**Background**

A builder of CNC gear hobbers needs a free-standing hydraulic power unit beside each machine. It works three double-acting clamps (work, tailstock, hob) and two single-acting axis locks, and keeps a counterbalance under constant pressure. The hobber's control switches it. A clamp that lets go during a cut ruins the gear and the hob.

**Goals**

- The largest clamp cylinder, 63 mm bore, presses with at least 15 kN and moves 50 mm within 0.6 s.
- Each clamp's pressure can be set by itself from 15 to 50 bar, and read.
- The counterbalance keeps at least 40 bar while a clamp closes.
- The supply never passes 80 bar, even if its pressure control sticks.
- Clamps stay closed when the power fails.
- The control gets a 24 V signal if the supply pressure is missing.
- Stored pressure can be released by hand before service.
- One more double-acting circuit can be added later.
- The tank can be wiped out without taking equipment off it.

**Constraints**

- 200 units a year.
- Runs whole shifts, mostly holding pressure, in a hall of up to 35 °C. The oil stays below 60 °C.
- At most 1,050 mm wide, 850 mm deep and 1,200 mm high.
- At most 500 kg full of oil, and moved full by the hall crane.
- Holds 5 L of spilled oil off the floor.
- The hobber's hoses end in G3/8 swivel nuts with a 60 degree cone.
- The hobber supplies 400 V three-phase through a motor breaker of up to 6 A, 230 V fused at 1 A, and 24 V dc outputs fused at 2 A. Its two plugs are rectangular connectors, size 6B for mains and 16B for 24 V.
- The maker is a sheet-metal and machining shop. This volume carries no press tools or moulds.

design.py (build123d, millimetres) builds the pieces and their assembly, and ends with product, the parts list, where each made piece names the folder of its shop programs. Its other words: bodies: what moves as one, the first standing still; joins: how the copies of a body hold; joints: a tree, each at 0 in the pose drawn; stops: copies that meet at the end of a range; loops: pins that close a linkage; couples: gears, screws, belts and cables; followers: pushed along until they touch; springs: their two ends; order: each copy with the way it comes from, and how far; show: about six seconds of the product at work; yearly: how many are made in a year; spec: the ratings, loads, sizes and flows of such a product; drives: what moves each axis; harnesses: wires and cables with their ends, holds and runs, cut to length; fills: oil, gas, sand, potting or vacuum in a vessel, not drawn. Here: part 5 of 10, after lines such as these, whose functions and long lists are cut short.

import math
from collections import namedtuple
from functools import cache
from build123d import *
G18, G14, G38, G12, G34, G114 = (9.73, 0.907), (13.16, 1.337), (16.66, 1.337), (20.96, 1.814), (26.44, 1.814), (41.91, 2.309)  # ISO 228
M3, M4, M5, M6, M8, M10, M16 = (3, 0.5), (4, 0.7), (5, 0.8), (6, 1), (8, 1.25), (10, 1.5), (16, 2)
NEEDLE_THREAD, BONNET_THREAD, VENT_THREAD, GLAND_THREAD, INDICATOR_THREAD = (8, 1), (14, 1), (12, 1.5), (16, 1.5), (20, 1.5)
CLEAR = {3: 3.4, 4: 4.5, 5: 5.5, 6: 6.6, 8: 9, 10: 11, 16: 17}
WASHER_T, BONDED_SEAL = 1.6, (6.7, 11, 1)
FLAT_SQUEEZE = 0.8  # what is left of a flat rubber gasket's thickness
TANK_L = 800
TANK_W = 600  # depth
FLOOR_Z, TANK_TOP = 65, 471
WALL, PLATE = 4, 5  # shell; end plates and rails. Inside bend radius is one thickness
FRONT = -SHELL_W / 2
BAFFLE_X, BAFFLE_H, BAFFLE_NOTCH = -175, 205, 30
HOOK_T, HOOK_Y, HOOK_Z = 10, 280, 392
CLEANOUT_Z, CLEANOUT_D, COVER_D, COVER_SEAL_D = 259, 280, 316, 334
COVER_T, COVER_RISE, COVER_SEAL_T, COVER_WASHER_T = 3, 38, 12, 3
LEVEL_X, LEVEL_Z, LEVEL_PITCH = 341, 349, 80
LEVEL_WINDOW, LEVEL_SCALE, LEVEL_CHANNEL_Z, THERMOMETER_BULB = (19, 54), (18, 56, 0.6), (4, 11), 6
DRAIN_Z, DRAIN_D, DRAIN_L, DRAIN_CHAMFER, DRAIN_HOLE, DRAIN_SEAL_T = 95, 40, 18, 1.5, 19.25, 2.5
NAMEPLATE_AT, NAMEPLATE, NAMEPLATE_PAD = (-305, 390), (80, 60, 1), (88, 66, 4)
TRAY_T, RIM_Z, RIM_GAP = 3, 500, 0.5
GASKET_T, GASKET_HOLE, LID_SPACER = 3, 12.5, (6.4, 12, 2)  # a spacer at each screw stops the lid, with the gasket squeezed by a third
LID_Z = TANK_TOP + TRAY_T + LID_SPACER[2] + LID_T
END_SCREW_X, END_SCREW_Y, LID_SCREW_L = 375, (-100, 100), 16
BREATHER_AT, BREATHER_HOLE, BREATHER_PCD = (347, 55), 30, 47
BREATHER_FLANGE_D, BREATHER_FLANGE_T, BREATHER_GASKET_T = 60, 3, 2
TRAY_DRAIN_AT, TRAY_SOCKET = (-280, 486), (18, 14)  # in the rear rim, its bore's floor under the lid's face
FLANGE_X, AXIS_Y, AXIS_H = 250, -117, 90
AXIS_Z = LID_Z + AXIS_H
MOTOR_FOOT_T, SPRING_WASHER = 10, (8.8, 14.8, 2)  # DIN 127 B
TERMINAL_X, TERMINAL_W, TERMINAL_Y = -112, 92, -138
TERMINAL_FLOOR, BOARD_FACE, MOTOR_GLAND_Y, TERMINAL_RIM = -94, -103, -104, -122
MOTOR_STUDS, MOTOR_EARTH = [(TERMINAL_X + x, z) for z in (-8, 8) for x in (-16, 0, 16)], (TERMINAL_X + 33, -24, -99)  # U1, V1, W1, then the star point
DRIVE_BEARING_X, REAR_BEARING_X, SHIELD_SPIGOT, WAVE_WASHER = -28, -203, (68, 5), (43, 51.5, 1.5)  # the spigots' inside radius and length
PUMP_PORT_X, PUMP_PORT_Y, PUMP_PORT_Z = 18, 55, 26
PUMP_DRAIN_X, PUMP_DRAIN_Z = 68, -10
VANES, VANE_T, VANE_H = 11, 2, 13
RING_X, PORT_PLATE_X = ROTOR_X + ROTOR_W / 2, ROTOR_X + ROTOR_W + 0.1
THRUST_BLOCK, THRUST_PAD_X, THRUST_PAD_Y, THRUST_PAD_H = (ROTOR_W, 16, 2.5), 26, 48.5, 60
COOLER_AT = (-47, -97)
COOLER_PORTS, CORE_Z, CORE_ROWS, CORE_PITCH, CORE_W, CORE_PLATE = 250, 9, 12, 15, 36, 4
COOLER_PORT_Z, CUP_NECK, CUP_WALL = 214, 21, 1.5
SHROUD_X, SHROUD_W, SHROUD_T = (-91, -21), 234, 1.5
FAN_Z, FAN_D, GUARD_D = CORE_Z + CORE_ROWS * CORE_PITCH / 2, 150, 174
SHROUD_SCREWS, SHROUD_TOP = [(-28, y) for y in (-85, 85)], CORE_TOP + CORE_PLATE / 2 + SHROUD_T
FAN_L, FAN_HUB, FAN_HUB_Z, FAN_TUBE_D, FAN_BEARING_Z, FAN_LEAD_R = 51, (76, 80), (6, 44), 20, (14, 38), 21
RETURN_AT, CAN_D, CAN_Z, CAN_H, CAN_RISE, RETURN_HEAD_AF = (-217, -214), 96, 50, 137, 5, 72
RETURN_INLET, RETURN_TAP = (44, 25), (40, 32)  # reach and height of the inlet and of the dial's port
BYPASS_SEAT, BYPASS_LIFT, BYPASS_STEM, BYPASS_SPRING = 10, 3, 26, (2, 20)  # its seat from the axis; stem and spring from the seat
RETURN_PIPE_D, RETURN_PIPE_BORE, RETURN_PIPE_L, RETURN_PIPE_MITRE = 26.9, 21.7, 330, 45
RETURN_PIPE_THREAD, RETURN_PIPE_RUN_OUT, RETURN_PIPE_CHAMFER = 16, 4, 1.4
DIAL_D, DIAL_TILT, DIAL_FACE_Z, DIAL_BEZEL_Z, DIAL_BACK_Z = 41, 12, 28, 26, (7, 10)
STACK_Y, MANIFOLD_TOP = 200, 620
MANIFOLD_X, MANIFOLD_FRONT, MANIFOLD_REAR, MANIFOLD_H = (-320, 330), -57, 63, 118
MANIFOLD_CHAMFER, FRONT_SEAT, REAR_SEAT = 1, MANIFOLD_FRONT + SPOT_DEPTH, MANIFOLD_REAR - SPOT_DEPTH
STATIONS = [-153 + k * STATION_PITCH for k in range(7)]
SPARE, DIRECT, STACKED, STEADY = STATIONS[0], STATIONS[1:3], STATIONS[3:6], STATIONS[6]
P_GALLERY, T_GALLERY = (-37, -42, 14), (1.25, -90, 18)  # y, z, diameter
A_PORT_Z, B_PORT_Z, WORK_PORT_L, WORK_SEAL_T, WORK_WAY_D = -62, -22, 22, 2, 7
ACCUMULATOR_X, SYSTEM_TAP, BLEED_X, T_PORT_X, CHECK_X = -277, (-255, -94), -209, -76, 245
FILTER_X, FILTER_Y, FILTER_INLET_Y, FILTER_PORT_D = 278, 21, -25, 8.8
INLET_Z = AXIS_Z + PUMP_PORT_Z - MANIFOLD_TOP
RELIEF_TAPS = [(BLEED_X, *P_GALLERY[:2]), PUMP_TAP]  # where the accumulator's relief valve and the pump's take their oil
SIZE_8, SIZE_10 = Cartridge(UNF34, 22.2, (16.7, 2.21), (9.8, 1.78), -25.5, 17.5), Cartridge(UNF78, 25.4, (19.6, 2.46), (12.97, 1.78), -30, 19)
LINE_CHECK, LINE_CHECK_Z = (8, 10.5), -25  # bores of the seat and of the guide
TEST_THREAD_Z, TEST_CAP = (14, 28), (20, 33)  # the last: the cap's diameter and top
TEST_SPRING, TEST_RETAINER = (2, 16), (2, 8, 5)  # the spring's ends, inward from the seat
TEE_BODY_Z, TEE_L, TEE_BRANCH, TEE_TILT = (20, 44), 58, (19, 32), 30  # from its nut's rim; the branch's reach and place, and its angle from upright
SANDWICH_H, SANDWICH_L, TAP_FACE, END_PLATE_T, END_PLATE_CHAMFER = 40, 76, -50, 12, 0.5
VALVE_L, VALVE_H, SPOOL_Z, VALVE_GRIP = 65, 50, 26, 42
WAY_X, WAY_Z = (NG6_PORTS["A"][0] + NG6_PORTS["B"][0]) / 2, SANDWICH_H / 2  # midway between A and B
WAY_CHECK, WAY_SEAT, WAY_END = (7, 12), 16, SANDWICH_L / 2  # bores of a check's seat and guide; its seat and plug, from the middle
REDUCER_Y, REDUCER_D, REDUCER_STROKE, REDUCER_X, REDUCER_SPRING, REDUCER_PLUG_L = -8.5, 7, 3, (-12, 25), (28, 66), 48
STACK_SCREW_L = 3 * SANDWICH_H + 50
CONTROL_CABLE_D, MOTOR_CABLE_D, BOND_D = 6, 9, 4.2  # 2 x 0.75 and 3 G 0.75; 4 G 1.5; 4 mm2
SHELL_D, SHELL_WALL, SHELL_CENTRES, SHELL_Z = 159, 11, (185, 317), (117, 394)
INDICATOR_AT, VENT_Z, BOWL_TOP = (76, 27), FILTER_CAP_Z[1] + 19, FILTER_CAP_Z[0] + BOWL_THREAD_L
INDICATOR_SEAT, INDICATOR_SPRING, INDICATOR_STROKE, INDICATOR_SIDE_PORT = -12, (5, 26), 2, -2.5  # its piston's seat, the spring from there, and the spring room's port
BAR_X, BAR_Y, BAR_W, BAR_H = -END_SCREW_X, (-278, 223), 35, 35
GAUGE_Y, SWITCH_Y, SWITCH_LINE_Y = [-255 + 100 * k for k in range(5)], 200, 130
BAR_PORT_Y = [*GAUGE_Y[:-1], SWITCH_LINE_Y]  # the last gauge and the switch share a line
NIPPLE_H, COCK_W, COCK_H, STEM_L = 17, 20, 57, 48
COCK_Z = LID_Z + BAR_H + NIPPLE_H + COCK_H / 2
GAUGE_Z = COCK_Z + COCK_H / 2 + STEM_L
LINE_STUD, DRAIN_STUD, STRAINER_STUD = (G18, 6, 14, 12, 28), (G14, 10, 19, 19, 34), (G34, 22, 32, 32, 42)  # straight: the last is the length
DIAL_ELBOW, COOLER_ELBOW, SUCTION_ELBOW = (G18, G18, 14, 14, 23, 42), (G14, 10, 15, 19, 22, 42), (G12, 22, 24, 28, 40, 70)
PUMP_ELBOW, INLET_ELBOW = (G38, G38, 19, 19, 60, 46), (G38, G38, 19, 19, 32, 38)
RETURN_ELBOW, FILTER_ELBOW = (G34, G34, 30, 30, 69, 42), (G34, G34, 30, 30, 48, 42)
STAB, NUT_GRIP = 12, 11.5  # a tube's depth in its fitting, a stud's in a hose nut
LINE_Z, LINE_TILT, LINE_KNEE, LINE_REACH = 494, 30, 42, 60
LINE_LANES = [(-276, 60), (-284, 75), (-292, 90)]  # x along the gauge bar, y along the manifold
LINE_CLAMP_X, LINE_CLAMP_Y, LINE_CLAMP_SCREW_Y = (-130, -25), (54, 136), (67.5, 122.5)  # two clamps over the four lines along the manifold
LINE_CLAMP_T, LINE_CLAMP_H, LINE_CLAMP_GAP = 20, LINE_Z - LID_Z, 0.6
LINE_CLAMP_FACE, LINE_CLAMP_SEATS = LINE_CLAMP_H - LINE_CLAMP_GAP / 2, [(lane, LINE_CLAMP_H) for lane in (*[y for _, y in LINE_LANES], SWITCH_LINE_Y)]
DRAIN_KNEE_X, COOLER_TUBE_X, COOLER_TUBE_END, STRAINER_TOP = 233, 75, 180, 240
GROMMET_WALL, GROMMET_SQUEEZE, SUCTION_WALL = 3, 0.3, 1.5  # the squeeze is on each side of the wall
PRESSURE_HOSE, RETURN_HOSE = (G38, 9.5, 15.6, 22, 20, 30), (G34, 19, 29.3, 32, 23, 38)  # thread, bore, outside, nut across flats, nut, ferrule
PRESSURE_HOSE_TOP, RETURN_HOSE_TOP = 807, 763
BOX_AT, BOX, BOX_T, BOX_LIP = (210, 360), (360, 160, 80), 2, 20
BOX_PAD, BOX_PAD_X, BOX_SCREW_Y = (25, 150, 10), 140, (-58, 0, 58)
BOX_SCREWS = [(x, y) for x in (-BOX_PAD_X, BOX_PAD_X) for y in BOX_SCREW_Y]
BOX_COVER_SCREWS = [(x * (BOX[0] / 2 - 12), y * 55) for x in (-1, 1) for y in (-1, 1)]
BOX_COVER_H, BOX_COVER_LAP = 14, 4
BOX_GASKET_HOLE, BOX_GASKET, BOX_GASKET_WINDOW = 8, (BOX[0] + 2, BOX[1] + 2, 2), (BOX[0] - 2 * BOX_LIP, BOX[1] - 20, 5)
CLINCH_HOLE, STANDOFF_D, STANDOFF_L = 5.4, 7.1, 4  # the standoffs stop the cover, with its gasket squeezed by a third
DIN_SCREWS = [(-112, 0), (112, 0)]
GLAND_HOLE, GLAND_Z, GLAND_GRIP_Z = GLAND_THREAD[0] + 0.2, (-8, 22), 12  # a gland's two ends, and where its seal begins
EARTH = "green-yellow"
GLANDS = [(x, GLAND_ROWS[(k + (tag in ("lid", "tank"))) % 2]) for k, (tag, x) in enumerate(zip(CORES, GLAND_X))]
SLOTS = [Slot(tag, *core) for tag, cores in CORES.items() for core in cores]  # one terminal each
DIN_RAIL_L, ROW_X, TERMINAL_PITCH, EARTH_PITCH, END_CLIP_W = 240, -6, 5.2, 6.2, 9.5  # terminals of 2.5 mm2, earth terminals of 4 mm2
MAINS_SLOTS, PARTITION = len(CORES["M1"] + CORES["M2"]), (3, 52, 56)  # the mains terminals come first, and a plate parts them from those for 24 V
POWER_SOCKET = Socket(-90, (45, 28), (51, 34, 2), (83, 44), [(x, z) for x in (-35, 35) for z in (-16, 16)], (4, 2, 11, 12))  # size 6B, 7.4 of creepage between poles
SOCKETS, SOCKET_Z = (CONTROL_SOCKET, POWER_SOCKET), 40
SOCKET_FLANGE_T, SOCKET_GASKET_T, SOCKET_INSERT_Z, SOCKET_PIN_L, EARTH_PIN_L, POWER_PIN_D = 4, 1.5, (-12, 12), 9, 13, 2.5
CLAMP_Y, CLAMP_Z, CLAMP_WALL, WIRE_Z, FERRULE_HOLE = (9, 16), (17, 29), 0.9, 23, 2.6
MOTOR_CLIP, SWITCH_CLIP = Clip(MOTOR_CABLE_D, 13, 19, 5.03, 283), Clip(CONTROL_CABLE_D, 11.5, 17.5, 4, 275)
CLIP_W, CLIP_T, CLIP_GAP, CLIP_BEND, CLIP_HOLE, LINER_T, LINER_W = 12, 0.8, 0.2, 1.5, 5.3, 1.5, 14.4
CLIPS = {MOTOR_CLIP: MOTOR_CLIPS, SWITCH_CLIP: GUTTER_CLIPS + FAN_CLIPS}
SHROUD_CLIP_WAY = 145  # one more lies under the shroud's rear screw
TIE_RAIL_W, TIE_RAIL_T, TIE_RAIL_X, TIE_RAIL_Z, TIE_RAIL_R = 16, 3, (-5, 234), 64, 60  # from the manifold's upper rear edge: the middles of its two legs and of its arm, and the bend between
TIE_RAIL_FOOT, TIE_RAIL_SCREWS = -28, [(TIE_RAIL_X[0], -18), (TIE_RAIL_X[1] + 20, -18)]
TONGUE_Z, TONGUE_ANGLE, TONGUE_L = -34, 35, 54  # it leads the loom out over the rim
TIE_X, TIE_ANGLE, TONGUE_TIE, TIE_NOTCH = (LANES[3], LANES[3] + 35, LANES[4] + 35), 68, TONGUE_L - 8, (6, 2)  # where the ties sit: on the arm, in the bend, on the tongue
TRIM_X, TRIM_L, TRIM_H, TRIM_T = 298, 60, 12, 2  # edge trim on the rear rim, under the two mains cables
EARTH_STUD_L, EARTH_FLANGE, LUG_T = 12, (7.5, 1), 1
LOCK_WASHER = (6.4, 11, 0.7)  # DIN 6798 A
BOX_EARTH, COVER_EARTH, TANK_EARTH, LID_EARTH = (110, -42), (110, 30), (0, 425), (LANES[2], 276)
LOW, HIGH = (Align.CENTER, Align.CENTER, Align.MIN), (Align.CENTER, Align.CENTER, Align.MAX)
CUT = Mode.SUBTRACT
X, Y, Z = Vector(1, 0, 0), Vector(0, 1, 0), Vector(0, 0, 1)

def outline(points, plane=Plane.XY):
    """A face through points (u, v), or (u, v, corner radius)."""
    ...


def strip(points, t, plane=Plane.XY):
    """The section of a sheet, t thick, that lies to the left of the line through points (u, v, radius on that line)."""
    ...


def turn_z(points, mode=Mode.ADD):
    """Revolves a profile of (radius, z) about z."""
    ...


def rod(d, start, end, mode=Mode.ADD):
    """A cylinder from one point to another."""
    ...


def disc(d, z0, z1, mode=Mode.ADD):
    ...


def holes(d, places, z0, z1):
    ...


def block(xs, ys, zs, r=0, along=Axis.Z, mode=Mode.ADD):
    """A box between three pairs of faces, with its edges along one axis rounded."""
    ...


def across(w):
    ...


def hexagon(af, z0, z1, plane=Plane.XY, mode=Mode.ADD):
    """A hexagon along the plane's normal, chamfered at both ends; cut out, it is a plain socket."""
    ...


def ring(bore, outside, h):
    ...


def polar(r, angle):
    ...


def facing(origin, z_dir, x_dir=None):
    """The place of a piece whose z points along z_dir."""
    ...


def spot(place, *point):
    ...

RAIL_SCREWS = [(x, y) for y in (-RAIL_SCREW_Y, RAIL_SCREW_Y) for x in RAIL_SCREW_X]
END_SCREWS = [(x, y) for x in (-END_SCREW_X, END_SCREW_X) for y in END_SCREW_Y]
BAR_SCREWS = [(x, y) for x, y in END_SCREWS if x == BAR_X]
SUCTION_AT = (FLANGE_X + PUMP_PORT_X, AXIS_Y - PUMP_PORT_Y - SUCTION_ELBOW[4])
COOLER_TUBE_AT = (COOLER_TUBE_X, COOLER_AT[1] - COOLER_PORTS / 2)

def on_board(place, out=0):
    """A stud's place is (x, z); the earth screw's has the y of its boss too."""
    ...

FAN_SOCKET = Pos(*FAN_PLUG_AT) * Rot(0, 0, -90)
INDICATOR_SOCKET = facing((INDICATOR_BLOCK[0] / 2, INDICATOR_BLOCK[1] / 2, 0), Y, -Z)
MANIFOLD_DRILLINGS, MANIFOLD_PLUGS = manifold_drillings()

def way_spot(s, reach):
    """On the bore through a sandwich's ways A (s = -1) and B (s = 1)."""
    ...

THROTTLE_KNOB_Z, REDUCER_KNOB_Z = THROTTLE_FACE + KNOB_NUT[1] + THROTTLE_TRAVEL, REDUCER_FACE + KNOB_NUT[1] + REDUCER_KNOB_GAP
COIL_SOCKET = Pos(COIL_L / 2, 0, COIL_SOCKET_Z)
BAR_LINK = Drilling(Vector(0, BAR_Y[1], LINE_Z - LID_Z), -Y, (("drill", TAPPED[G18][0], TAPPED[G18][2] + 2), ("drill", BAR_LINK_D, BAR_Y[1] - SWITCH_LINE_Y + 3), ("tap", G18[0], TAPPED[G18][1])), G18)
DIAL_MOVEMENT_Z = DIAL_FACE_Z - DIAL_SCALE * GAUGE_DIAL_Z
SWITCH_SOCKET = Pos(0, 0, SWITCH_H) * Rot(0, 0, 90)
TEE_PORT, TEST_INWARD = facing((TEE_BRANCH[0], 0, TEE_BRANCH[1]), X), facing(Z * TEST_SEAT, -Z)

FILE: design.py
def make_test_coupling_retainer():
    """Pressed in after the poppet and its spring; the oil passes its three holes."""
    with BuildPart() as retainer:
        add(ring(*TEST_RETAINER))
        holes(1.5, [polar(2.7, angle) for angle in (0, 120, 240)], 0, TEST_RETAINER[2])
    return retainer.part


def make_test_coupling_cap():
    (d, top), foot = TEST_CAP, TEST_THREAD_Z[0]
    with BuildPart() as cap:
        turn_z([(0, foot), (d / 2, foot), (d / 2, top, 1.5), (0, top)])
        holes(3, [polar(d / 2 + 1, angle) for angle in range(30, 360, 60)], foot, top)  # flutes for the fingers
        disc(M16[0], *TEST_THREAD_Z, CUT)
    return cap.part


def make_line_clamp():
    """One of two like halves, with its back on y = 0. As in DIN 3015 they stay a gap apart, so that the screws, at 1 N m, squeeze the tubes."""
    with BuildPart() as half:
        block(LINE_CLAMP_Y, (0, LINE_CLAMP_FACE), across(LINE_CLAMP_T))
        holes(LINE_STUD[1], LINE_CLAMP_SEATS, *across(LINE_CLAMP_T))
        for screw in LINE_CLAMP_SCREW_Y:
            rod(CLEAR[6], (screw, 0, 0), (screw, LINE_CLAMP_FACE, 0), CUT)
    return half.part


MOTOR = Pos(FLANGE_X, AXIS_Y, AXIS_Z)
MANIFOLD = Pos(0, STACK_Y, MANIFOLD_TOP)
COOLER = Pos(*COOLER_AT, LID_Z)
RETURN = Pos(*RETURN_AT, LID_Z)
ACCUMULATOR = MANIFOLD * Pos(ACCUMULATOR_X, 0, 0)
FILTER = MANIFOLD * Pos(FILTER_X, FILTER_Y, 0)


def station(x, level):
    """The NG6 face at a station, above so many sandwich plates."""
    return MANIFOLD * Pos(x, 0, level * SANDWICH_H) * Rot(0, 0, 90)


DOWN_LEFT = Vector(-math.sin(math.radians(LINE_TILT)), 0, -math.cos(math.radians(LINE_TILT)))
TAP_STUDS = [facing(spot(station(x, level), TAP_FACE, 0, SANDWICH_H / 2), -Y) for x, level in [*[(x, 2) for x in reversed(STACKED)], (STEADY, 1)]]
BAR_STUDS = [facing((BAR_X + BAR_W / 2, y, LINE_Z), X) for y in BAR_PORT_Y]
SYSTEM_STUD = MANIFOLD * facing((SYSTEM_TAP[0], FRONT_SEAT, SYSTEM_TAP[1]), -Y)
AT_COOLER_ELBOW, AT_DRAIN_ELBOW = [COOLER * Pos(0, y, COOLER_PORT_Z) for y in across(COOLER_PORTS)]
AT_DRAIN_STUD = MOTOR * facing((PUMP_DRAIN_X, THRUST_PAD_Y, PUMP_DRAIN_Z), Y)
AT_SUCTION_ELBOW = MOTOR * facing((PUMP_PORT_X, -PUMP_PORT_Y, PUMP_PORT_Z), -Y, -Z)
AT_PUMP_ELBOW = MOTOR * facing((PUMP_PORT_X, PUMP_PORT_Y, PUMP_PORT_Z), Y, Z)
AT_INLET_ELBOW = MANIFOLD * facing((FILTER_X, FRONT_SEAT, INLET_Z), -Y, Z)
AT_RETURN_ELBOW = MANIFOLD * facing((T_PORT_X, FRONT_SEAT, T_GALLERY[1]), -Y, Z)
AT_FILTER_ELBOW = RETURN * facing((0, *RETURN_INLET), Y, Z)
AT_DIAL_ELBOW = RETURN * facing((RETURN_TAP[0], 0, RETURN_TAP[1]), X, (0, -math.cos(math.radians(DIAL_TILT)), math.sin(math.radians(DIAL_TILT))))
AT_STRAINER = Pos(*SUCTION_AT, STRAINER_TOP)


def in_elbow(place, fitting, back=STAB):
    return spot(place, fitting[5] - back, 0, fitting[4])


def in_stud(place, fitting):
    return spot(place, 0, 0, fitting[4] - STAB)


def gauge_line(k):
    """From a reducing valve down to the lid, and round to its gauge."""
    corner, end, (x, y) = spot(TAP_STUDS[k], 0, 0, LINE_REACH), in_stud(BAR_STUDS[k], LINE_STUD), LINE_LANES[k]
    knee = corner + DOWN_LEFT * LINE_KNEE
    return [in_stud(TAP_STUDS[k], LINE_STUD), corner, knee, (knee.X, y, LINE_Z), (x, y, LINE_Z), (x, end.Y, LINE_Z), end]


def bent_tubes():
    """Each bent tube as (diameter, wall, bend radius, corners of its middle line)."""
    tap, switch = in_stud(SYSTEM_STUD, LINE_STUD), in_stud(TAP_STUDS[3], LINE_STUD)
    cooled, hot, pump = in_elbow(AT_COOLER_ELBOW, COOLER_ELBOW), in_elbow(AT_DRAIN_ELBOW, COOLER_ELBOW), in_stud(AT_DRAIN_STUD, DRAIN_STUD)
    return {
        "Hob clamp line": (6, 1, 12, gauge_line(0)),
        "Tailstock line": (6, 1, 12, gauge_line(1)),
        "Work clamp line": (6, 1, 12, gauge_line(2)),
        "System line": (6, 1, 12, [tap, (tap.X, LINE_LANES[2][1] + 6, tap.Z), (LINE_LANES[2][0] - 20, GAUGE_Y[3], LINE_Z), in_stud(BAR_STUDS[3], LINE_STUD)]),
        "Switch line": (6, 1, 12, [switch, spot(TAP_STUDS[3], 0, 0, LINE_REACH - 12), (switch.X, SWITCH_LINE_Y, LINE_Z), in_stud(BAR_STUDS[4], LINE_STUD)]),
        "Drain tube": (DRAIN_STUD[1], 1, 24, [hot, (DRAIN_KNEE_X, hot.Y, hot.Z), (pump.X, hot.Y, pump.Z), pump]),
        "Cooler tube": (COOLER_ELBOW[1], 1, 24, [cooled, (*COOLER_TUBE_AT, cooled.Z), (*COOLER_TUBE_AT, COOLER_TUBE_END)]),
    }


TUBES = bent_tubes()


def bent_tube(name):
    """Built from its first end."""
    d, wall, radius, corners = TUBES[name]
    points = [Vector(p) - Vector(corners[0]) for p in corners]
    with BuildPart() as tube:
        with BuildLine() as path:
            FilletPolyline(*points, radius=radius)
        with BuildSketch(Plane((0, 0, 0), z_dir=points[1])):
            Circle(d / 2)
            Circle(d / 2 - wall, mode=CUT)
        sweep(path=path.line)
    return tube.part


def make_hob_clamp_line():
    return bent_tube("Hob clamp line")


def make_tailstock_line():
    return bent_tube("Tailstock line")


def make_work_clamp_line():
    return bent_tube("Work clamp line")


def make_system_line():
    return bent_tube("System line")


def make_switch_line():
    return bent_tube("Switch line")


def make_drain_tube():
    return bent_tube("Drain tube")


def make_cooler_tube():
    return bent_tube("Cooler tube")


SUCTION_FOOT = in_stud(AT_STRAINER, STRAINER_STUD)
SUCTION_L = in_elbow(AT_SUCTION_ELBOW, SUCTION_ELBOW).Z - SUCTION_FOOT.Z


def make_suction_pipe():
    return ring(SUCTION_ELBOW[1] - 2 * SUCTION_WALL, SUCTION_ELBOW[1], SUCTION_L)


def make_return_pipe():
    """Threaded G3/4 at z = 0, and cut at a slant toward the end wall."""
    turned, foot, mitre = -RETURN_PIPE_THREAD - RETURN_PIPE_RUN_OUT, -RETURN_PIPE_L - RETURN_PIPE_D, math.radians(RETURN_PIPE_MITRE)
    with BuildPart() as pipe:
        disc(G34[0], turned, 0)
        chamfer(pipe.edges().sort_by(Axis.Z)[-1], RETURN_PIPE_CHAMFER)
        disc(RETURN_PIPE_D, foot, turned)
        disc(RETURN_PIPE_BORE, foot, 0, CUT)
        split(bisect_by=Plane((0, 0, -RETURN_PIPE_L), z_dir=(math.sin(mitre), 0, math.cos(mitre))))
    return pipe.part


def hose_end(thread, bore, outside, af, nut, ferrule):
    """The nut's rim is z = 0. Swivel nut, nipple and crimped ferrule are one."""
    with BuildPart() as end:
        hexagon(af, 0, nut)
        disc(0.8 * af, nut, nut + 4)
        turn_z([(0, nut + 4), (outside / 2 + 3, nut + 4, 2), (outside / 2 + 3, nut + 4 + ferrule, 2), (0, nut + 4 + ferrule)])
        disc(thread[0], 0, NUT_GRIP, CUT)
        disc(outside, nut + 9, nut + 4 + ferrule, CUT)
        disc(0.8 * bore, 0, nut + 9, CUT)
    return end.part


PRESSURE_ENDS = [in_elbow(AT_PUMP_ELBOW, PUMP_ELBOW, NUT_GRIP), in_elbow(AT_INLET_ELBOW, INLET_ELBOW, NUT_GRIP)]
RETURN_ENDS = [in_elbow(AT_FILTER_ELBOW, FILTER_ELBOW, NUT_GRIP), in_elbow(AT_RETURN_ELBOW, RETURN_ELBOW, NUT_GRIP)]


def arched_hose(hose, ends, top, shoulder, crown, share):
    """An arch between two upright ends, built from the first: a crown, at this share of the span, on two flatter shoulders."""
    _, bore, outside, _, nut, _ = hose
    far = ends[1] - ends[0]
    span, h = math.hypot(far.X, far.Y), top - ends[0].Z
    knees, hips = [], []
    for foot, way, reach in ((0, 1, share * span), (span, -1, (1 - share) * span)):
        lean = math.acos((shoulder - reach) / (shoulder - crown))
        knees.append((foot, h - crown - (shoulder - crown) * math.sin(lean)))
        hips.append((foot + way * shoulder * (1 - math.cos(lean)), h - crown * (1 - math.sin(lean))))
    with BuildPart() as part:
        with BuildLine(Plane((0, 0, 0), x_dir=(far.X, far.Y, 0), z_dir=(far.Y, -far.X, 0))) as path:
            Line((0, nut + 9), knees[0])
            TangentArc(knees[0], hips[0], tangent=(0, 1))
            ThreePointArc(hips[0], (share * span, h), hips[1])
            TangentArc(knees[1], hips[1], tangent=(0, 1))
            Line(knees[1], (span, far.Z + nut + 9))
        with BuildSketch(Plane.XY.offset(nut + 9)):
            Circle(outside / 2)
            Circle(bore / 2, mode=CUT)
        sweep(path=path.line)
    return part.part


def make_pressure_hose():
    """Its arch is too tight for a standard hose; a compact one bears it."""
    return arched_hose(PRESSURE_HOSE, PRESSURE_ENDS, PRESSURE_HOSE_TOP, 200, 50, 0.5)


def make_pressure_hose_end():
    return hose_end(*PRESSURE_HOSE)


def make_return_hose():
    return arched_hose(RETURN_HOSE, RETURN_ENDS, RETURN_HOSE_TOP, 160, 95, 0.56)


def make_return_hose_end():
    return hose_end(*RETURN_HOSE)


# ---------------------------------------------------------------- terminal box: its back is z = 0, its top +y

def make_terminal_box():
    """A folded tray; the end walls have lips for the cover's screws. The welds that shut its corners are not drawn."""
    l, w, d, t = BOX[0] / 2, BOX[1] / 2, BOX[2], BOX_T
    r = 2 * t
    with BuildPart() as box:
        extrude(strip([(-w, d), (-w, 0, r), (w, 0, r), (w, d)], t, Plane.YZ), l - r, both=True)
        extrude(strip([(-l, d - r), (-l, 0, r), (l, 0, r), (l, d - r)], t, Plane.XZ), w - r, both=True)
        for wall in ([(BOX_LIP - l, d), (-l, d, r), (-l, r)], [(l, r), (l, d, r), (l - BOX_LIP, d)]):
            extrude(strip(wall, t, Plane.XZ), w - t - RIM_GAP, both=True)
        for s in (-1, 1):  # the long walls lap the end walls
            block(across(BOX[0]), (s * w, s * (w - t)), (r, d))
        holes(CLEAR[6], BOX_SCREWS, 0, t)
        holes(CLINCH_HOLE, DIN_SCREWS, 0, t)
        holes(STANDOFF_D, BOX_COVER_SCREWS, d - t, d)
        for x, z in GLANDS:
            rod(GLAND_HOLE, (x, w - t, z), (x, w, z), CUT)
        for size in SOCKETS:
            block([size.x + x for x in across(size.cutout[0])], (-w, t - w), [SOCKET_Z + z for z in across(size.cutout[1])], size.cutout[2], Axis.Y, CUT)
            for x, z in size.holes:
                rod(CLEAR[4], (size.x + x, -w, SOCKET_Z + z), (size.x + x, t - w, SOCKET_Z + z), CUT)
    return box.part


def make_box_cover():
    """Its inside face is z = 0."""
    l, w, t = BOX[0] / 2 + BOX_COVER_LAP, BOX[1] / 2 + BOX_COVER_LAP, BOX_T
    r, skirt = 2 * t, t - BOX_COVER_H
    with BuildPart() as cover:
        extrude(strip([(w, skirt), (w, t, r), (-w, t, r), (-w, skirt)], t, Plane.YZ), l - r, both=True)
        extrude(strip([(l, skirt), (l, t, r), (-l, t, r), (-l, skirt)], t, Plane.XZ), w - r, both=True)
        holes(CLEAR[4], BOX_COVER_SCREWS, 0, t)
    return cover.part


def make_box_gasket():
    """At its free thickness. It sticks in the cover, and the box's edges sink into it."""
    with BuildPart() as gasket:
        with BuildSketch():
            RectangleRounded(*BOX_GASKET)
            RectangleRounded(*BOX_GASKET_WINDOW, mode=CUT)
        extrude(amount=GASKET_T)
        holes(BOX_GASKET_HOLE, BOX_COVER_SCREWS, 0, GASKET_T)
    return gasket.part


def make_din_rail():
    """Top hat rail, 35 x 7.5."""
    half = [(12.5, 1), (12.5, 7.5), (17.5, 7.5), (17.5, 6.5), (13.5, 6.5), (13.5, 0)]
    with BuildPart() as rail:
        extrude(outline([*half, *[(-y, z) for y, z in reversed(half)]], Plane.YZ), DIN_RAIL_L / 2, both=True)
        holes(CLEAR[4], DIN_SCREWS, 0, 1)
    return rail.part


def rail_foot(w, play):
    """Lips that take the rail's flanges; the rail's face is z = 5.5."""
    Box(w, 32, 5.5, align=LOW, mode=CUT)
    block(across(w), across(35 + play), (4.5 - play, 5.5), mode=CUT)


def terminal_width(earthed):
    return EARTH_PITCH if earthed else TERMINAL_PITCH


def terminal_metal(earthed):
    """The current bar with a screw clamp at each end; an earth terminal's has a foot on the rail."""
    (inner, outer), (foot, top), sides = CLAMP_Y, CLAMP_Z, across(terminal_width(earthed) - 2 * CLAMP_WALL)
    with BuildPart() as metal:
        block(sides, (-outer, outer), (foot, foot + 2))
        for s in (-1, 1):
            block(sides, (s * inner, s * outer), CLAMP_Z)
            rod(3, (0, s * sum(CLAMP_Y) / 2, top), (0, s * sum(CLAMP_Y) / 2, top + 7))
            if earthed:
                block(sides, (s * 13, s * outer), (5.5, foot))
    return metal.part


def make_terminal_clamp(earthed=False):
    """Cage and screw are one."""
    with BuildPart() as clamp:
        add(terminal_metal(earthed))
        for s in (-1, 1):
            rod(FERRULE_HOLE + terminal_width(earthed) - TERMINAL_PITCH, (0, s * (CLAMP_Y[0] + 1), WIRE_Z), (0, s * CLAMP_Y[1], WIRE_Z), CUT)
        with Locations(*[(0, y, CLAMP_Z[1] + 7) for y in across(sum(CLAMP_Y))]):
            Box(0.6, 4, 2, mode=CUT)
    return clamp.part


def make_terminal(earthed=False):
    """Each mouth takes the collar of one ferrule."""
    w = terminal_width(earthed)
    with BuildPart() as terminal:
        Box(w, 47.7, 37, align=LOW)
        Box(w, 33.4, 47.5, align=LOW)
        rail_foot(w, 0.2)
        add(terminal_metal(earthed), mode=CUT)
        holes(3.2, [(0, y) for y in across(sum(CLAMP_Y))], CLAMP_Z[1], 48)
        for s in (-1, 1):
            block(across(w - 0.8), (s * CLAMP_Y[1], s * 24), [WIRE_Z + z for z in across(8)], mode=CUT)
    return terminal.part


def make_end_clip():
    with BuildPart() as clip:
        block(across(END_CLIP_W), across(48), (0, 35), 2, Axis.X)
        rail_foot(END_CLIP_W, 0)
    return clip.part


def make_partition():
    """Clips on the rail, and stands out past the terminals on all sides but the back."""
    with BuildPart() as plate:
        Box(*PARTITION, align=LOW)
        rail_foot(PARTITION[0], 0.2)
    return plate.part


def make_cable_gland(cable=CONTROL_CABLE_D):
    """Done up, with its seal closed on the cable."""
    foot, top = GLAND_Z
    with BuildPart() as gland:
        disc(GLAND_THREAD[0], foot, 0)
        hexagon(19, 0, 5)
        turn_z([(0, 5), (9.5, 5), (9.5, top, 4), (0, top)])
        disc(10.5, foot, GLAND_GRIP_Z, CUT)
        disc(cable, GLAND_GRIP_Z, top, CUT)
    return gland.part


def make_gland_nut():
    return nut(GLAND_THREAD[0], 22, 5)


def make_machine_socket(size):
    """Bulkhead housing, with four pegs for the levers of the hobber's plug; its flange lies on z = 0."""
    l = size.insert[0]
    with BuildPart() as socket:
        block(*map(across, size.flange), (0, SOCKET_FLANGE_T), 5)
        block(across(l + 14), across(40), (SOCKET_FLANGE_T, 29), 6)
        for x in across(l - 18):
            rod(6, (x, -25, 18), (x, 25, 18))
        block(across(l + 4), across(32), (SOCKET_INSERT_Z[1] - 4, 29), 3, mode=CUT)
        block(*map(across, size.insert), SOCKET_INSERT_Z, mode=CUT)
        holes(CLEAR[4], size.holes, 0, SOCKET_FLANGE_T)
    return socket.part


def make_socket_gasket(size):
    with BuildPart() as gasket:
        with BuildSketch():
            RectangleRounded(*size.flange, 5)
            RectangleRounded(*size.cutout, mode=CUT)
        extrude(amount=SOCKET_GASKET_T)
        holes(CLEAR[4], size.holes, 0, SOCKET_GASKET_T)
    return gasket.part


def socket_pole(size, k):
    """The poles are counted column by column."""
    columns, rows, along, over = size.grid
    return (k // rows - (columns - 1) / 2) * along, (k % rows - (rows - 1) / 2) * over


def make_socket_insert(size, earths=()):
    with BuildPart() as insert:
        block(*map(across, size.insert), SOCKET_INSERT_Z)
        holes(3.6, [socket_pole(size, k) for k in range(size.grid[0] * size.grid[1])], *SOCKET_INSERT_Z)
        for k in earths:
            add(Pos(*socket_pole(size, k)) * earth_tab(), mode=CUT)
    return insert.part


def make_socket_contact(d=1.6, length=SOCKET_PIN_L):
    """A turned pin; the push-in clamp for its wire's ferrule is a plain bore."""
    back, face = SOCKET_INSERT_Z
    with BuildPart() as pin:
        turn_z([(FERRULE_HOLE / 2, back), (1.8, back), (1.8, face), (d / 2, face), (d / 2, face + length), (0, face + length), (0, back + 6), (FERRULE_HOLE / 2, back + 6)])
    return pin.part

def earth_tab():
    with BuildPart() as tab:
        block(across(2), (0, (POWER_SOCKET.grid[3] - POWER_SOCKET.insert[1]) / 2), (1, 7))
    return tab.part


def make_earth_contact():
    """Longer than the live pins, it makes first and breaks last; its tab bonds the housing."""
    with BuildPart() as pin:
        add([make_socket_contact(POWER_PIN_D, EARTH_PIN_L), earth_tab()])
    return pin.part


# ---------------------------------------------------------------- cable clips, cable rail and earthing

def clip_height(clip):
    """Of the cable's axis above the face that the clip lies on."""
    return clip.d / 2 + LINER_T + CLIP_T


def make_clip_band(clip):
    """A P-clip, closed; the cable runs along y, and the screw is at +x."""
    centre, upper, bend = clip_height(clip), 1.5 * CLIP_T + CLIP_GAP, CLIP_BEND + CLIP_T / 2
    loop = centre - CLIP_T / 2
    fall = math.asin((centre - upper - bend) / (loop + bend))
    knee = (loop + bend) * math.cos(fall)
    with BuildPart() as band:
        with BuildLine(Plane.XZ) as path:
            Line((clip.end, CLIP_T / 2), (0, CLIP_T / 2))
            CenterArc((0, centre), loop, -90, -270 - math.degrees(fall))
            CenterArc((knee, upper + bend), bend, 180 - math.degrees(fall), 90 + math.degrees(fall))
            Line((knee, upper), (clip.end, upper))
        with BuildSketch(Plane((clip.end, 0, CLIP_T / 2), x_dir=Y, z_dir=-X)):
            Rectangle(CLIP_W, CLIP_T)
        sweep(path=path.line)
        holes(CLIP_HOLE, [(clip.hole, 0)], 0, upper + CLIP_T)
        fillet(band.edges().filter_by(Axis.Z).group_by(Axis.X)[-1], 0.4 * CLIP_W)
    return band.part


def make_clip_liner(clip):
    """A rubber channel that grips the band's edges."""
    with BuildPart() as liner:
        with BuildSketch(Plane.YZ) as channel:
            with Locations((0, LINER_T / 2)):
                Rectangle(LINER_W, 2 * CLIP_T + LINER_T)
            with Locations((0, CLIP_T / 2)):
                Rectangle(CLIP_W + 0.1, CLIP_T + 0.1, mode=CUT)
            with Locations((0, -0.5)):
                Rectangle(CLIP_W - 4, 1.2, mode=CUT)
        extrude(amount=clip.run)
        revolve(channel.sketch, Axis((0, 0, clip_height(clip)), Y), clip.arc)
        split(bisect_by=Plane.XY)
    return liner.part


TIE_RAIL_CENTRE = Vector(TIE_RAIL_X[1] - TIE_RAIL_R, TIE_RAIL_Z - TIE_RAIL_R)
TIE_SEATS = [*[Pos(x, TIE_RAIL_Z) for x in TIE_X], Pos(TIE_RAIL_CENTRE + polar(TIE_RAIL_R, TIE_ANGLE)) * Rot(0, 0, TIE_ANGLE - 90)]  # in the rail's flat; x runs along the loom
TIE_RAIL_FACE = Plane.XZ.offset(-TIE_RAIL_T)
TONGUE_BEND = Axis((0, 2 * TIE_RAIL_T, TONGUE_Z), X)
TONGUE_FACE = Plane(Pos(TONGUE_BEND.position) * Rot(TONGUE_ANGLE, 0, 0) * facing((TIE_RAIL_X[1], -TIE_RAIL_T, 0), -Y, -Z))


def notched(strip, seats):
    """A pair of notches at each seat keeps the tie from sliding."""
    with BuildSketch() as flat:
        add(strip)
        with Locations(*seats), GridLocations(1, TIE_RAIL_W + 2, 1, 2):
            Rectangle(TIE_NOTCH[0], 2 * TIE_NOTCH[1] + 2, mode=CUT)
        fillet(flat.vertices(Select.LAST), 0.8)
    return flat.sketch


def cable_rail_bow():
    """Arm and legs, down to the tongue's bend; an ear takes the second screw beside the loom."""
    (left, right), h, r, (ear, ear_z) = TIE_RAIL_X, TIE_RAIL_W / 2, TIE_RAIL_R, TIE_RAIL_SCREWS[1]
    top, under, foot, ear_top = TIE_RAIL_Z + h, TIE_RAIL_Z - h, TIE_RAIL_FOOT, 2 * ear_z - TIE_RAIL_FOOT
    strip = outline([(left - h, foot, 4), (left + h, foot, 4), (left + h, under, 4), (right - h, under, r - h), (right - h, TONGUE_Z), (right + h, TONGUE_Z), (right + h, foot, 2),
                     (ear + h, foot, 4), (ear + h, ear_top, 4), (right + h, ear_top, 4), (right + h, top, r + h), (left - h, top, 8)])
    with BuildSketch() as bow:
        add(notched(strip, TIE_SEATS))
        with Locations(*TIE_RAIL_SCREWS):
            Circle(CLEAR[5] / 2, mode=CUT)
    return bow.sketch


def cable_rail_tongue():
    """From the end of its bend, along x."""
    h = TIE_RAIL_W / 2
    return notched(outline([(0, -h), (TONGUE_L, -h, 3), (TONGUE_L, h, 3), (0, h)]), [Pos(TONGUE_TIE, 0)])


def make_cable_rail():
    """Carries the valves' loom between the two rows of knobs, and down past the last work port. Its origin is on the manifold's upper rear edge."""
    with BuildPart() as rail:
        extrude(TIE_RAIL_FACE * cable_rail_bow(), TIE_RAIL_T, dir=TIE_RAIL_FACE.z_dir)
        revolve(rail.faces().sort_by(Axis.Z)[0], TONGUE_BEND, TONGUE_ANGLE)
        extrude(TONGUE_FACE * cable_rail_tongue(), TIE_RAIL_T, dir=TONGUE_FACE.z_dir)
    return rail.part


def make_edge_trim():
    """A channel along x, which grips the rim; the rim's top is z = 0."""
    half, foot = TRAY_T / 2, TRIM_T - TRIM_H
    side = [(half, 0), (half, foot), (half + TRIM_T, foot, 1), (half + TRIM_T, TRIM_T, 3)]
    with BuildPart() as trim:
        extrude(outline([*side, *[(-y, *rest) for y, *rest in reversed(side)]], Plane.YZ), TRIM_L / 2, both=True)
    return trim.part


def make_earth_stud():
    """ISO 13918 PT, welded on at z = 0."""
    with BuildPart() as stud:
        disc(EARTH_FLANGE[0], 0, EARTH_FLANGE[1])
        turn_z([(0, 0), (M6[0] / 2, 0), (M6[0] / 2, EARTH_STUD_L - 0.6), (M6[0] / 2 - 0.6, EARTH_STUD_L), (0, EARTH_STUD_L)])
    return stud.part


def make_earth_lock_washer():
    """Its teeth are pressed flat."""
    _, outside, t = LOCK_WASHER
    with BuildPart() as washer:
        add(ring(*LOCK_WASHER))
        with PolarLocations(outside / 2, 12):
            Box(2.6, 0.8, t, align=LOW, mode=CUT)
    return washer.part


# ---------------------------------------------------------------- standard fasteners

def shank(d, length):
    turn_z([(0, -length), (d / 2 - 0.6, -length), (d / 2, 0.6 - length), (d / 2, 0), (0, 0)])


def hex_screw(d, length):
    af, h = {6: (10, 4), 8: (13, 5.3), 16: (24, 10)}[d]
    with BuildPart() as screw:
        shank(d, length)
        hexagon(af, 0, h)
    return screw.part


def cap_screw(d, length):
    head, key = {4: (7, 3), 5: (8.5, 4), 6: (10, 5), 8: (13, 6), 10: (16, 8)}[d]
    with BuildPart() as screw:
        shank(d, length)
        turn_z([(0, 0), (head / 2, 0), (head / 2, 0.9 * d), (head / 2 - 0.08 * d, d), (0, d)])
        hexagon(key, 0.45 * d, d, mode=CUT)
    return screw.part


def pan_screw(d, length):
    head, h = {2: (4, 1.6), 3: (5.6, 2.4), 4: (8, 3.1), 5: (9.5, 3.7), 6: (12, 4.6)}[d]
    with BuildPart() as screw:
        shank(d, length)
        turn_z([(0, 0), (head / 2, 0), (head / 2, h, 0.55 * h), (0, h)])
        with Locations((0, 0, h)), PolarLocations(0, 2, 0, 180):
            Box(d, 0.2 * d, h, mode=CUT)
    return screw.part


def nut(d, af, h):
    with BuildPart() as part:
        hexagon(af, 0, h)
        disc(d, 0, h, CUT)
    return part.part


def make_clinch_nut():
    with BuildPart() as part:
        disc(7.9, 0, 2)
        disc(CLINCH_HOLE, -0.9, 0)
        disc(M4[0], -0.9, 2, CUT)
    return part.part


def make_cover_standoff():
    return ring(M4[0], STANDOFF_D, STANDOFF_L)


def make_lid_screw():
    """DIN 6921; its flange covers the bonded seal."""
    with BuildPart() as screw:
        shank(M6[0], LID_SCREW_L)
        hexagon(10, 0, 6.6)
        turn_z([(0, 0), (7.1, 0), (7.1, 1.1), (4.8, 2.1), (0, 2.1)])
    return screw.part


def make_stack_screw():
    return cap_screw(5, STACK_SCREW_L)


def make_level_nut():
    return nut(10, 16, 8.4)


def make_earth_nut():
    return nut(6, 10, 5.2)


def make_socket_nut():
    return nut(4, 7, 3.2)


def make_lid_washer():
    """A bonded seal: the screw's hole is open to the tank."""
    return ring(*BONDED_SEAL)


def make_lid_spacer():
    return ring(*LID_SPACER)


def make_earth_washer():
    return ring(6.4, 12, WASHER_T)


def make_motor_washer():
    return ring(8.4, 16, WASHER_T)


def make_motor_spring_washer():
    """Pressed flat."""
    bore, outside, t = SPRING_WASHER
    with BuildPart() as washer:
        add(ring(bore, outside, t))
        with Locations(Location((outside / 2, 0, t / 2), (30, 0, 0))):
            Box(outside / 2, 0.5, 4 * t, mode=CUT)
    return washer.part


# Piece: standard, thread, length
# The screws of the cooler, return filter, breather, clips, line clamps and gauge bar reach into the tank, and go in with a thread sealant that locks them too;
# those of the pump go in with a locking compound. Neither is a piece or a join here
SCREWS = {
    "Cover bolt": ("ISO4017", 16, 80), "Motor screw": ("ISO4017", 8, 25), "Return filter screw": ("ISO4017", 6, 16),
    "Pump screw": ("ISO4762", 10, 20), "Housing screw": ("ISO4762", 8, 25), "Spring cap screw": ("ISO4762", 5, 30),
    "Manifold screw": ("ISO4762", 8, 100), "Bar screw": ("ISO4762", 6, 40), "Bar fixing screw": ("ISO4762", 6, 30), "Box screw": ("ISO4762", 6, 10),
    "Plate screw": ("ISO4762", 5, 20), "Valve screw": ("ISO4762", 5, 50), "Short stack screw": ("ISO4762", 5, 100),
    "Cooler screw": ("ISO7045", 6, 10), "Breather screw": ("ISO7045", 5, 10), "Clip screw": ("ISO7045", 5, 8), "Shroud screw": ("ISO7045", 5, 6),
    "Motor cover screw": ("ISO7045", 4, 10), "Guard screw": ("ISO7045", 4, 10), "Socket screw": ("ISO7045", 4, 12), "Panel screw": ("ISO7045", 4, 6),
}


def make_screw(name):
    standard, d, length = SCREWS[name]
    return {"ISO4017": hex_screw, "ISO4762": cap_screw, "ISO7045": pan_screw}[standard](d, length)


# ---------------------------------------------------------------- where each copy stands

def on_front(x, z, out=0):
    return facing((x, FRONT - out, z), -Y, X)


def on_rear(x, z, out=0):
    return facing((x, out - FRONT, z), Y, -X)


def at_height(places, z):
    return [Pos(x, y, z) for x, y in places]


def raised(places, z):
    return [place * Pos(0, 0, z) for place in places]


def raised_by(place, heights):
    return [place * Pos(0, 0, z) for z in heights]


LID_SCREWS = [p for p in RAIL_SCREWS + END_SCREWS if p not in BAR_SCREWS]
COVER_FACE = COVER_SEAL_T + COVER_RISE + COVER_T
VANE_ANGLES = [360 * k / VANES for k in range(VANES)]
FAN = COOLER * facing((SHROUD_X[0] + SHROUD_T, 0, FAN_Z), X, Y)
GUARD = COOLER * facing((SHROUD_X[0], 0, FAN_Z), -X, Y)
DIAL = AT_DIAL_ELBOW * facing((DIAL_ELBOW[5], 0, DIAL_ELBOW[4]), X, Z)
BYPASS = RETURN * facing((0, BYPASS_SEAT, RETURN_INLET[1]), -Y)
DIAL_MOVEMENT = DIAL * Pos(0, 0, DIAL_MOVEMENT_Z)
MOVEMENT = ("tube", "tip", "link", "sector", "pinion", "hairspring", "frame", "bridge", "pointer")
BLEED = MANIFOLD * facing((BLEED_X, FRONT_SEAT, T_GALLERY[1]), -Y, X)
CHECK = MANIFOLD * facing((CHECK_X, FRONT_SEAT, P_GALLERY[1]), -Y, Z)
RELIEFS = [MANIFOLD * facing((x, REAR_SEAT, z), Y, Z) for x, _, z in RELIEF_TAPS]
WORK_SEATS = [MANIFOLD * facing((x, REAR_SEAT, z), Y) for x in STATIONS[1:] for z in (A_PORT_Z, B_PORT_Z)]
WORK_PORTS = raised(WORK_SEATS, WORK_SEAL_T)
# A clamps and B releases. The pilot checks lock oil in both, so each has a test coupling: A in the manifold's front, B on a tee at its work port.
TEED_PORTS = [2 * (STATIONS.index(x) - 1) + 1 for x in STACKED]
TEES = [facing(spot(WORK_PORTS[k], 0, 0, WORK_PORT_L - NUT_GRIP), Y, Z) * Rot(0, 0, TEE_TILT) for k in TEED_PORTS]
TEST_COUPLINGS = [port for x, tee in zip(STACKED, TEES) for port in (MANIFOLD * facing((x, FRONT_SEAT, A_PORT_Z), -Y), tee * TEE_PORT)]
TEST_SEATS = [coupling * TEST_INWARD for coupling in TEST_COUPLINGS]
# The meter-out throttles lie on the cylinders' side of the pilot checks, so that their back pressure never stands on a pilot piston.
# The steady line has no pilot check: it empties through its throttle into the P gallery, whose gauge, relief and bleed valve serve it.
THROTTLES, PILOT_CHECKS, REDUCERS = [station(x, 0) for x in (*STACKED, STEADY)], [station(x, 1) for x in STACKED], [station(x, 2) for x in STACKED]
PILOT_SEATS, THROTTLE_SEATS = [[valve * facing(way_spot(s, WAY_SEAT), X * s) for valve in valves for s in (-1, 1)] for valves in (PILOT_CHECKS, THROTTLES)]
REDUCER_AXES = [valve * facing((0, REDUCER_Y, WAY_Z), X) for valve in REDUCERS]
KNOBS = [*raised(THROTTLE_SEATS, THROTTLE_KNOB_Z), *raised(REDUCER_AXES, REDUCER_KNOB_Z)]
CHECK_SEAT = CHECK * Pos(0, 0, LINE_CHECK_Z)
CARTRIDGES = {"Check valve": ([CHECK], SIZE_10), "Relief valve": (RELIEFS, SIZE_10), "Bleed valve": ([BLEED], SIZE_8)}
VALVES = [station(x, 0) for x in DIRECT] + [station(x, 3) for x in STACKED]
VALVE_ENDS = [valve * Pos(0, 0, SPOOL_Z) * Rot(0, 0, turn) * Pos(VALVE_L / 2, 0, 0) for valve in VALVES for turn in (180, 0)]
END_AXES = [end * facing((0, 0, 0), X, Y) for end in VALVE_ENDS]
# The two locks are single acting. Their valves have one solenoid, at the rear, where its coil slides off clear of the return hose and the cooler.
PLUGGED_ENDS = [2 * k for k in range(len(DIRECT))]
COIL_ENDS = [end for end in range(len(VALVE_ENDS)) if end not in PLUGGED_ENDS]
SOLENOIDS, SOLENOID_AXES = [[places[end] for end in COIL_ENDS] for places in (VALVE_ENDS, END_AXES)]
NG6_LEVELS = [STATIONS, [*STACKED, STEADY], [*STACKED, STEADY], STACKED]  # the stations that have a joint at each level
BAR = Pos(BAR_X, 0, LID_Z)
TAPER_PLUGS = [*[(size, MANIFOLD * place) for size, place in MANIFOLD_PLUGS], (BAR_LINK.thread, BAR * facing(BAR_LINK.mouth, Y))]
GAUGES = [facing((BAR_X, y, GAUGE_Z), -X, -Y) for y in GAUGE_Y]
COCKS = [facing((BAR_X, y, COCK_Z), -X, -Y) for y in GAUGE_Y]
SWITCH = Pos(BAR_X, SWITCH_Y, LID_Z + BAR_H + NIPPLE_H)
INDICATOR = FILTER * Pos(INDICATOR_AT[0], 0, INDICATOR_AT[1])
INDICATOR_AXIS = INDICATOR * facing(X * INDICATOR_SEAT, X)
PLUGS = [*[coil * COIL_SOCKET for coil in SOLENOIDS], COOLER * FAN_SOCKET, SWITCH * SWITCH_SOCKET, INDICATOR * INDICATOR_SOCKET]
FAN_PLUG, SWITCH_PLUG, INDICATOR_PLUG = range(len(SOLENOIDS), len(PLUGS))
BREATHER = Pos(*BREATHER_AT, LID_Z + FLAT_SQUEEZE * BREATHER_GASKET_T)
MOTOR_BOARD = [MOTOR * facing(on_board(place), -Y, X) for place in (*MOTOR_STUDS, MOTOR_EARTH)]
MOTOR_GLAND = MOTOR * Pos(TERMINAL_X, MOTOR_GLAND_Y, -TERMINAL_W / 2)
BEARINGS = {"Motor drive bearing": [MOTOR * facing(X * DRIVE_BEARING_X, X)], "Motor rear bearing": [MOTOR * facing(X * REAR_BEARING_X, X)], "Fan bearing": raised_by(FAN, FAN_BEARING_Z)}
COMPENSATOR = MOTOR * Pos(RING_X, 0, 0)
CAN = RETURN * Pos(0, 0, CAN_Z)
TRAY_DRAIN = facing((TRAY_DRAIN_AT[0], TANK_W / 2, TRAY_DRAIN_AT[1]), Y)
RETURN_PLUG = RETURN * facing((-RETURN_TAP[0], 0, RETURN_TAP[1]), -X)
ACCUMULATOR_TOP = ACCUMULATOR * Pos(0, 0, SHELL_Z[1])
TERMINAL_BOX = on_rear(*BOX_AT, BOX_PAD[2])
SOCKET_SEATS = [TERMINAL_BOX * facing((size.x, -BOX[1] / 2, SOCKET_Z), -Y, X) for size in SOCKETS]
CONTROL, POWER = raised(SOCKET_SEATS, FLAT_SQUEEZE * SOCKET_GASKET_T)
BOX_COVER = TERMINAL_BOX * Pos(0, 0, BOX[2] - BOX_T + STANDOFF_L)
ROW_WIDTHS = [terminal_width(slot.colour == EARTH) for slot in SLOTS]
ROW_L = sum(ROW_WIDTHS) + PARTITION[0]
ROW = TERMINAL_BOX * Pos(ROW_X - ROW_L / 2, 0, BOX_T + 2)
TERMINAL_ROW = [ROW * Pos(sum(ROW_WIDTHS[:k]) + w / 2 + PARTITION[0] * (k >= MAINS_SLOTS), 0) for k, w in enumerate(ROW_WIDTHS)]
GLAND_SEATS = [TERMINAL_BOX * facing((x, BOX[1] / 2, z), Y, X) for x, z in GLANDS]
MOTOR_CLIP_SEATS, SWITCH_CLIP_SEATS = [[Pos(x, y, LID_Z) * Rot(0, 0, way) for x, y, way in places] for places in CLIPS.values()]
SHROUD_SEATS = [COOLER * Pos(x, y, SHROUD_TOP) for x, y in SHROUD_SCREWS]
SHROUD_CLIP = SHROUD_SEATS[1] * Rot(0, 0, SHROUD_CLIP_WAY) * Pos(-SWITCH_CLIP.hole, 0)
TIE_RAIL = MANIFOLD * Pos(0, MANIFOLD_REAR, 0)
LUG_SEAT = EARTH_FLANGE[1] + WASHER_T
# Each earth stud: the piece that it is welded to, its place, and the way that its one ring terminal points
EARTH_POINTS = [
    ("Terminal box", TERMINAL_BOX * Pos(*BOX_EARTH, BOX_T), 180),
    ("Box cover", BOX_COVER * facing((*COVER_EARTH, 0), -Z, X), 0),
    ("Tank shell", on_rear(*TANK_EARTH), 90),
    ("Lid", Pos(*LID_EARTH, LID_Z), 0),
]
EARTH_STUDS = [place for _, place, _ in EARTH_POINTS]
STUD_SEATS = {
    G18: [*BAR_STUDS, SYSTEM_STUD, *TAP_STUDS, AT_DIAL_ELBOW], G14: [AT_DRAIN_STUD, *TEST_COUPLINGS], G38: [AT_PUMP_ELBOW, AT_INLET_ELBOW],
    G12: [AT_SUCTION_ELBOW], G34: [AT_RETURN_ELBOW, AT_FILTER_ELBOW],
}
STUD_SEAL_NAMES = {G18: "Line O-ring", G14: "Drain O-ring", G38: "Pressure O-ring", G12: "Suction O-ring", G34: "Return O-ring"}

PLACES = {
    "Tank shell": [Pos(0, 0, FLOOR_Z)],
    "End plate": [Rot(0, 0, turn) * Pos(-TANK_L / 2, 0, 0) for turn in (0, 180)],
    "Top rail": [Rot(0, 0, turn) * Pos(0, FRONT, TANK_TOP - PLATE) for turn in (0, 180)],
    "Baffle": [facing((BAFFLE_X, 0, FLOOR_Z + WALL), X, Y)],
    "Hook": [facing((s * TANK_L / 2, y, HOOK_Z), Y * -s, X * s) for s in (-1, 1) for y in (-HOOK_Y, HOOK_Y)],
    "Crossbar": [facing((0, FRONT + WALL, CLEANOUT_Z), Y, X)],
    "Cover spacer": [on_front(0, CLEANOUT_Z, -WALL)],
    "Drain boss": [on_front(LEVEL_X, DRAIN_Z)],
    "Drain seal": [on_front(LEVEL_X, DRAIN_Z, DRAIN_L)],
    "Drain plug": [on_front(LEVEL_X, DRAIN_Z, DRAIN_L + DRAIN_SEAL_T)],
    "Nameplate pad": [on_front(*NAMEPLATE_AT)],
    "Nameplate": [on_front(*NAMEPLATE_AT, NAMEPLATE_PAD[2])],
    "Box pad": [on_rear(BOX_AT[0] + x, BOX_AT[1]) for x in (-BOX_PAD_X, BOX_PAD_X)],
    "Cleanout seal": [on_front(0, CLEANOUT_Z)],
    "Cleanout cover": [on_front(0, CLEANOUT_Z, COVER_SEAL_T)],
    "Cover washer": [on_front(0, CLEANOUT_Z, COVER_FACE)],
    "Cover bolt": [on_front(0, CLEANOUT_Z, COVER_FACE + COVER_WASHER_T)],
    "Level guard": [on_front(LEVEL_X, LEVEL_Z)],
    "Level column": [on_front(LEVEL_X, LEVEL_Z)],
    "Level scale": [on_front(LEVEL_X, LEVEL_Z, LEVEL_CHANNEL_Z[0])],
    "Level thermometer": [on_front(LEVEL_X, LEVEL_Z, LEVEL_CHANNEL_Z[0] + LEVEL_SCALE[2])],
